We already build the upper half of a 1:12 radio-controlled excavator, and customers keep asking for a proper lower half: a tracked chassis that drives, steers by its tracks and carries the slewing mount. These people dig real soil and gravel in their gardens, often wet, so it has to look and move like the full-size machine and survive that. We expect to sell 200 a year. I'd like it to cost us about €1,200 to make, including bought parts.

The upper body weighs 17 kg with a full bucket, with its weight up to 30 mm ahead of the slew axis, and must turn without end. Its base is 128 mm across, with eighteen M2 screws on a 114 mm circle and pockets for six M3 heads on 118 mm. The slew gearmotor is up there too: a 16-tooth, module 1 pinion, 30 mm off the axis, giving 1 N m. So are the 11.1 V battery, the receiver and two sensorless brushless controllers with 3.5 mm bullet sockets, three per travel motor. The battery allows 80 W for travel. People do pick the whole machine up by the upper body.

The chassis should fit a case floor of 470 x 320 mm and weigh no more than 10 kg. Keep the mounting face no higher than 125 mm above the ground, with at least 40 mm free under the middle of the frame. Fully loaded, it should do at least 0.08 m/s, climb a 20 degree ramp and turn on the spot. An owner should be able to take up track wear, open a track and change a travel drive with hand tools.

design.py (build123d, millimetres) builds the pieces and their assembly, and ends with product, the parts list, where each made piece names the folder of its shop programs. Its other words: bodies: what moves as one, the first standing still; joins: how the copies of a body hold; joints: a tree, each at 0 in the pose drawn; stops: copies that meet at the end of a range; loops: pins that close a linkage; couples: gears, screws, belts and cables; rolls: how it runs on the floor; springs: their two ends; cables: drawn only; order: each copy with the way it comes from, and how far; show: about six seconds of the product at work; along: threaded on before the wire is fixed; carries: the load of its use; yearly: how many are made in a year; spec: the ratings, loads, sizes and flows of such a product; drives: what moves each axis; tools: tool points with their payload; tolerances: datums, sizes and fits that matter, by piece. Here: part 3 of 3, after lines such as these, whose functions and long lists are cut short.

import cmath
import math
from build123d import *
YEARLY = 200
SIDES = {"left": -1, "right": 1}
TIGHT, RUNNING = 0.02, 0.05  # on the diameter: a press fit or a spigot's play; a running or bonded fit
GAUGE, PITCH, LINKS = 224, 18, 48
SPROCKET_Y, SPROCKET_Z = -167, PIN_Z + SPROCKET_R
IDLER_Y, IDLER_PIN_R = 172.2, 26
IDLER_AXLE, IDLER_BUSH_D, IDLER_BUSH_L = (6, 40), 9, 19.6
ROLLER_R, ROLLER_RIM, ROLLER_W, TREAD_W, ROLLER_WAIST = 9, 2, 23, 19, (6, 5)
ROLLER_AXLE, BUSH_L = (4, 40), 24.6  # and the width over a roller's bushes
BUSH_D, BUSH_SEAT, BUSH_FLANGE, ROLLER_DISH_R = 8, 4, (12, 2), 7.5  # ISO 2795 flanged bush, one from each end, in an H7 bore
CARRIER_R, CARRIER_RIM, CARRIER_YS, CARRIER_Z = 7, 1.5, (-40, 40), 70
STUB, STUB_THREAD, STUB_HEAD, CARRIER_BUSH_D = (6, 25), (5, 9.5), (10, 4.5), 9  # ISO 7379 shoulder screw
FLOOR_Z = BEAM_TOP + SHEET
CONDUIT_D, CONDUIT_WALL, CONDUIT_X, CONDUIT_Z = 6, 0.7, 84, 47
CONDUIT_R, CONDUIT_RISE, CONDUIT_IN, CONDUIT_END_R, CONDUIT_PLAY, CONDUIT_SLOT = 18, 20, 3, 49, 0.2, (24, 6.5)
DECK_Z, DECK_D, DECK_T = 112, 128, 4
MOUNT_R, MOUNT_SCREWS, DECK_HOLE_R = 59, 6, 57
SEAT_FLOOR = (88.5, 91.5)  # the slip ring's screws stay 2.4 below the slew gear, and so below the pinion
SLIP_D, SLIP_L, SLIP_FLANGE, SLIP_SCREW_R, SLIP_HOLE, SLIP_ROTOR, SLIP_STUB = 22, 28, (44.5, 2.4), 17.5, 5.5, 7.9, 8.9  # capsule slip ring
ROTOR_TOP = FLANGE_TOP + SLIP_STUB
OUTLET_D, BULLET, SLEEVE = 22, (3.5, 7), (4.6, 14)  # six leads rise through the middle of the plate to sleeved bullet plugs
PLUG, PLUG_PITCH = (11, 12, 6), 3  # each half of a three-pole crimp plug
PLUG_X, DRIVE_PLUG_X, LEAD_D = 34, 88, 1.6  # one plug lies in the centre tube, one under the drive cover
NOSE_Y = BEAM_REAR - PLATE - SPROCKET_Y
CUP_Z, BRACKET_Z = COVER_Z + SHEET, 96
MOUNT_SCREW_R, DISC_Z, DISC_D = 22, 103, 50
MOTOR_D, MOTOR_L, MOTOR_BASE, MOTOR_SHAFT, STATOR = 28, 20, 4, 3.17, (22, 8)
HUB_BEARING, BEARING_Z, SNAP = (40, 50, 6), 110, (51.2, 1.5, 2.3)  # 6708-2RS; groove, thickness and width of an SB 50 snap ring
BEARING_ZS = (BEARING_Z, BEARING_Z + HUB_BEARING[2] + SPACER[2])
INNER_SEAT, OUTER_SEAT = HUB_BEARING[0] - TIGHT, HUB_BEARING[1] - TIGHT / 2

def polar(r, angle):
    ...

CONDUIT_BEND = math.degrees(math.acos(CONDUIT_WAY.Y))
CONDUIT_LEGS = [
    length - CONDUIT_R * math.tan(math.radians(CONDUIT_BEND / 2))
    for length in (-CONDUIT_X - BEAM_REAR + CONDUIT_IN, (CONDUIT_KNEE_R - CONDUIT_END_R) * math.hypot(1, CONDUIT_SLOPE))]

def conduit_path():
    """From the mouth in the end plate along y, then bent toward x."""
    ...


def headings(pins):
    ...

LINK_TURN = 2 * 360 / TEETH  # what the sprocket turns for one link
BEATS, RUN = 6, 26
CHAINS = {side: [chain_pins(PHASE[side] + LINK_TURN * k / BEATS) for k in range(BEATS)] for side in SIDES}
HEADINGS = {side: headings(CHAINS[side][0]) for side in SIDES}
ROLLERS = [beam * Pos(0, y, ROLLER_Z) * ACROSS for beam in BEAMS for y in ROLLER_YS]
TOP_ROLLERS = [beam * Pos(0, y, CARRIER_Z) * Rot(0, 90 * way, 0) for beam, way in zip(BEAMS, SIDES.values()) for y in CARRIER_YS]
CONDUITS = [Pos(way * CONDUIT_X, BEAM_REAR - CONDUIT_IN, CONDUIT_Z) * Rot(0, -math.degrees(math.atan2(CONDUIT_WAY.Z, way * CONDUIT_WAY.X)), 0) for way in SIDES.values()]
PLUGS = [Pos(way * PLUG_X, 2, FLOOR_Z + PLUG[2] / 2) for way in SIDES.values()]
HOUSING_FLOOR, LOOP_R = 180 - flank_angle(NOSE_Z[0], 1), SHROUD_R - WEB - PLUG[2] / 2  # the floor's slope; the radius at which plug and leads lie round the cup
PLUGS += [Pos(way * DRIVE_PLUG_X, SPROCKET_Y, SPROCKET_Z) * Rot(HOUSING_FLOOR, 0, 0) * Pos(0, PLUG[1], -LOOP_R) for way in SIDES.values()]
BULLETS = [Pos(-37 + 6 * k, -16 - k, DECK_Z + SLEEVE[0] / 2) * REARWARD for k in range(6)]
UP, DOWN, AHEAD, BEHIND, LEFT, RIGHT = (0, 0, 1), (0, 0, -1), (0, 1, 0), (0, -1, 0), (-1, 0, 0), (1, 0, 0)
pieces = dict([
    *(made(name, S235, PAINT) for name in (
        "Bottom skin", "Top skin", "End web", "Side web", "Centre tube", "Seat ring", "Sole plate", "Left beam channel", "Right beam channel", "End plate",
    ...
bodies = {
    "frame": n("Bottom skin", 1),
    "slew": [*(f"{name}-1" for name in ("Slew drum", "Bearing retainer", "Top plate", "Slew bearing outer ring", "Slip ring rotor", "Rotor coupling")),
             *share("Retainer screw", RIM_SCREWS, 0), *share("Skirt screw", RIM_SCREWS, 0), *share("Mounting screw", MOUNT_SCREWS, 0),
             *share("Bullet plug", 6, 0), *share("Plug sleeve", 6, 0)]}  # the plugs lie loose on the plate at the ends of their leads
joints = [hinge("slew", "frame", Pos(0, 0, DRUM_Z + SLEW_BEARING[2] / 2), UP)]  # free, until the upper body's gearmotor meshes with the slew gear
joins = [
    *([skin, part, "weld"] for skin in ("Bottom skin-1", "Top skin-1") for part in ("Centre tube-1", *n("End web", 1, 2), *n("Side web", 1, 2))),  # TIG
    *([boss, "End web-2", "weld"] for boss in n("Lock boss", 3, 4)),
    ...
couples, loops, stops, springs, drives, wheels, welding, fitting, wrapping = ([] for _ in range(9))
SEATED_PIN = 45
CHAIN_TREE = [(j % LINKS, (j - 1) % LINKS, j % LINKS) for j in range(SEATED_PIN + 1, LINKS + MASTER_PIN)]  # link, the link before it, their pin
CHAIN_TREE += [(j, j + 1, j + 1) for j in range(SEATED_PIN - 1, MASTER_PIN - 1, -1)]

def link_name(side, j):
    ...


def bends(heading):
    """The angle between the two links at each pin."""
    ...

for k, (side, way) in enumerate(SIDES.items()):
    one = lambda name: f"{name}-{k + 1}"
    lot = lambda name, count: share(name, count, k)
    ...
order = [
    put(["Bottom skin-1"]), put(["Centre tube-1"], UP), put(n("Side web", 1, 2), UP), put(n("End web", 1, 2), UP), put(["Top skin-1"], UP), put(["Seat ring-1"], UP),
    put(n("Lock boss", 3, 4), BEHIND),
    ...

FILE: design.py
# Supply: the upper body's 11.1 V pack, fuse, main switch and receiver feed two reversible sensorless controllers there; its switch and failsafe stop the drives.
# Left and right motor: 1 A at rated torque; the controllers are set to 2 A, 5 N m at the sprocket, and the motors bear 4 A. Three phases each (red, yellow,
# black; 20 AWG silicone, 11 A) run from the bullet plugs (30 A) through the slip ring (10 A a way), a crimp plug (5 A) in the centre tube and the conduit
# to a second one under the drive cover. That harness is pushed through the conduit in its braided sleeve once, and then latched into its housings; a drive
# comes off with its own plug, whose leads lie in a loop round the cup. The chassis has no brake, encoder, sensor or fan.
def phases(k, way):
    """The motor's, the harness's, the slip ring's and the plugs' leads of one side."""
    path = conduit_path()
    marks = [0, *(CONDUIT_LEGS[0] + part * CONDUIT_R * math.radians(CONDUIT_BEND) for part in (0, 0.5, 1)), path.length]

    def seen(place, point, direction):
        return tuple((place * Pos(point)).position), tuple((place * Pos(direction)).position - place.position)

    for j, colour in enumerate(("red", "yellow", "black")):
        a, b = polar(1, 120 * j + 90)  # the three leads lie in a triangle
        spread, plug_z = PLUG_PITCH * (j - 1), FLOOR_Z + PLUG[2] / 2
        motor = [
            ((DISC_Z - 1.8 + a * 0.8, SPROCKET_Y + MOTOR_D / 2, SPROCKET_Z + b), (-0.4, 0.9, 0)),  # outward first, clear of the rotor's bell
            ((BRACKET_Z - 1 + a * 0.5, SPROCKET_Y + 20.5 + a, SPROCKET_Z + b), (-0.9, 0.4, 0.3)),
            *(seen(Pos(DRIVE_PLUG_X + spread, SPROCKET_Y, SPROCKET_Z) * Rot(turn, 0, 0), (0, LOOP_R, 0), UP) for turn in range(30, 271, 60)),
            seen(PLUGS[3], (spread, -PLUG[1], 0), AHEAD)]
        inside = [(path @ (mark / path.length), path % (mark / path.length)) for mark in marks]
        harness = [
            seen(PLUGS[3], (spread, PLUG[1], 0), AHEAD), ((CONDUIT_X + 2 + spread * 0.6, SPROCKET_Y + NOSE_Y - 6.5, SPROCKET_Z - 6), UP),
            *(seen(CONDUITS[1], spot + Vector(along.Y * a, -along.X * a, b), along) for spot, along in inside),
            ((PLUG_X - 3 + spread, -22, plug_z + 7), (0.2, 0.7, -0.7)), seen(PLUGS[1], (spread, -PLUG[1], 0), AHEAD)]
        ring = [
            seen(PLUGS[1], (spread, PLUG[1], 0), AHEAD), ((20, 29 + spread, plug_z), (-1, 0, 0)),
            ((5.5 - spread * 0.7, 9, FLOOR_Z + 1), BEHIND), ((5.5 - spread * 0.7, 2, SEAT_FLOOR[1] - SLIP_L), UP)]
        for points in (motor, harness, ring):
            yield {"d": LEAD_D, "finish": f"{colour} rubber", "through": [["frame", [way * p[0], *p[1:]], [way * d[0], *d[1:]]] for p, d in points]}
        i = 3 * k + j
        x, y = polar(2, 60 * i + 150)
        end = (BULLETS[i] * Pos(0, 0, -4)).position
        yield {"d": LEAD_D, "finish": f"{colour} rubber", "through": [
            ["slew", [x, y, ROTOR_TOP], UP], ["slew", [x, y, DECK_Z], UP], ["slew", [x - 2, y - 5, DECK_Z + 17], [-0.2, 0, 1]],
            ["slew", [x - 9, 11, DECK_Z + 31 - y], [-0.3, 1, 0]], ["slew", [x - 17, 33 - y, DECK_Z + 17], [-0.1, 0, -1]],
            ["slew", [(end.X - 20) / 2, 18, end.Z + 1], BEHIND], ["slew", [end.X, end.Y + SLEEVE[1] - 3, end.Z], BEHIND], ["slew", list(end), BEHIND]]}


def travel(beat):
    passed, mm, turn = beat // BEATS, PITCH * beat / BEATS, -LINK_TURN * beat / BEATS
    move = {"left sprocket": turn}
    for name, radius, count in (("roller", ROLLER_R, len(ROLLERS)), ("carrier roller", CARRIER_R, len(TOP_ROLLERS))):
        move.update({f"{name} {j + 1}": -math.degrees(mm / radius) for j in range(count)})
    for side in SIDES:
        heading = headings(CHAINS[side][beat % BEATS])
        now, drawn = bends(heading), bends(HEADINGS[side])
        move[f"{side} idler"] = -math.degrees(mm / IDLER_PIN_R)
        move[link_name(side, SEATED_PIN)] = (heading[(SEATED_PIN + passed) % LINKS] - HEADINGS[side][SEATED_PIN] - turn + 180) % 360 - 180
        move.update({link_name(side, j): (now[(pin + passed) % LINKS] - drawn[pin]) * (1 if pin == j else -1) for j, parent, pin in CHAIN_TREE})
    return {name: round(value, 3) for name, value in move.items()}


def driving(beats):
    return [{"move": travel(beat), "seconds": 0.06, "steady": True} for beat in beats]


def fit(d, z, size):
    """The band of a round face on a piece's axis."""
    return {"general": "ISO 2768-mK", "features": [{"at": [d / 2, 0, z], "size": size}]}


tolerances = {
    "Carrier bush": fit(CARRIER_BUSH_D + TIGHT, BUSH_L / 2, [0, TIGHT / 2]), "Carrier roller": fit(CARRIER_BUSH_D, 0, "H7"),
    "Idler bush": fit(IDLER_BUSH_D + TIGHT, IDLER_BUSH_L / 2, [0, TIGHT / 2]), "Idler": fit(IDLER_BUSH_D, 0, "H7"),
    "Bottom roller": fit(BUSH_D, 0, "H7"),
    "Sprocket hub": fit(OUTER_SEAT, BEARING_ZS[1], [-0.01, 0.006]),  # 50 M6
    "Ring gear": fit(INNER_SEAT, BEARING_Z, [-0.005, 0.011])}  # 40 g6

product = {
    "name": "Tracked undercarriage with slewing mount, 1:12 model excavator",
    "yearly": YEARLY,
    "pieces": pieces, "bodies": bodies, "joins": joins, "joints": joints, "loops": loops, "stops": stops, "couples": couples, "springs": springs, "drives": drives,
    "cables": [cable for k, way in enumerate(SIDES.values()) for cable in phases(k, way)],
    "order": order, "tolerances": tolerances,
    # The tracks meet the floor, not the sprockets, and each has its own drive: at unlike speeds they steer
    "rolls": {"along": list(AHEAD), "wheels": wheels, "driven_by": "left sprocket"},
    "tools": [{"on": "Top plate-1", "at": [0, DECK_HOLE_R / 2, DECK_Z], "payload_kg": 17}],  # the upper body with its load, whose weight lies ahead of the axis
    "carries": [{"on": ["Top plate-1"], "newtons": 170}],
    "show": [*driving(range(1, RUN + 1)), {"move": {"slew": 200}, "seconds": 1.5}, *driving(range(RUN - 1, -1, -1)), {"move": {"slew": 360}, "seconds": 1.3}],
    "spec": {"grams": 9200, "volts": 11.1, "watts": 80},
}
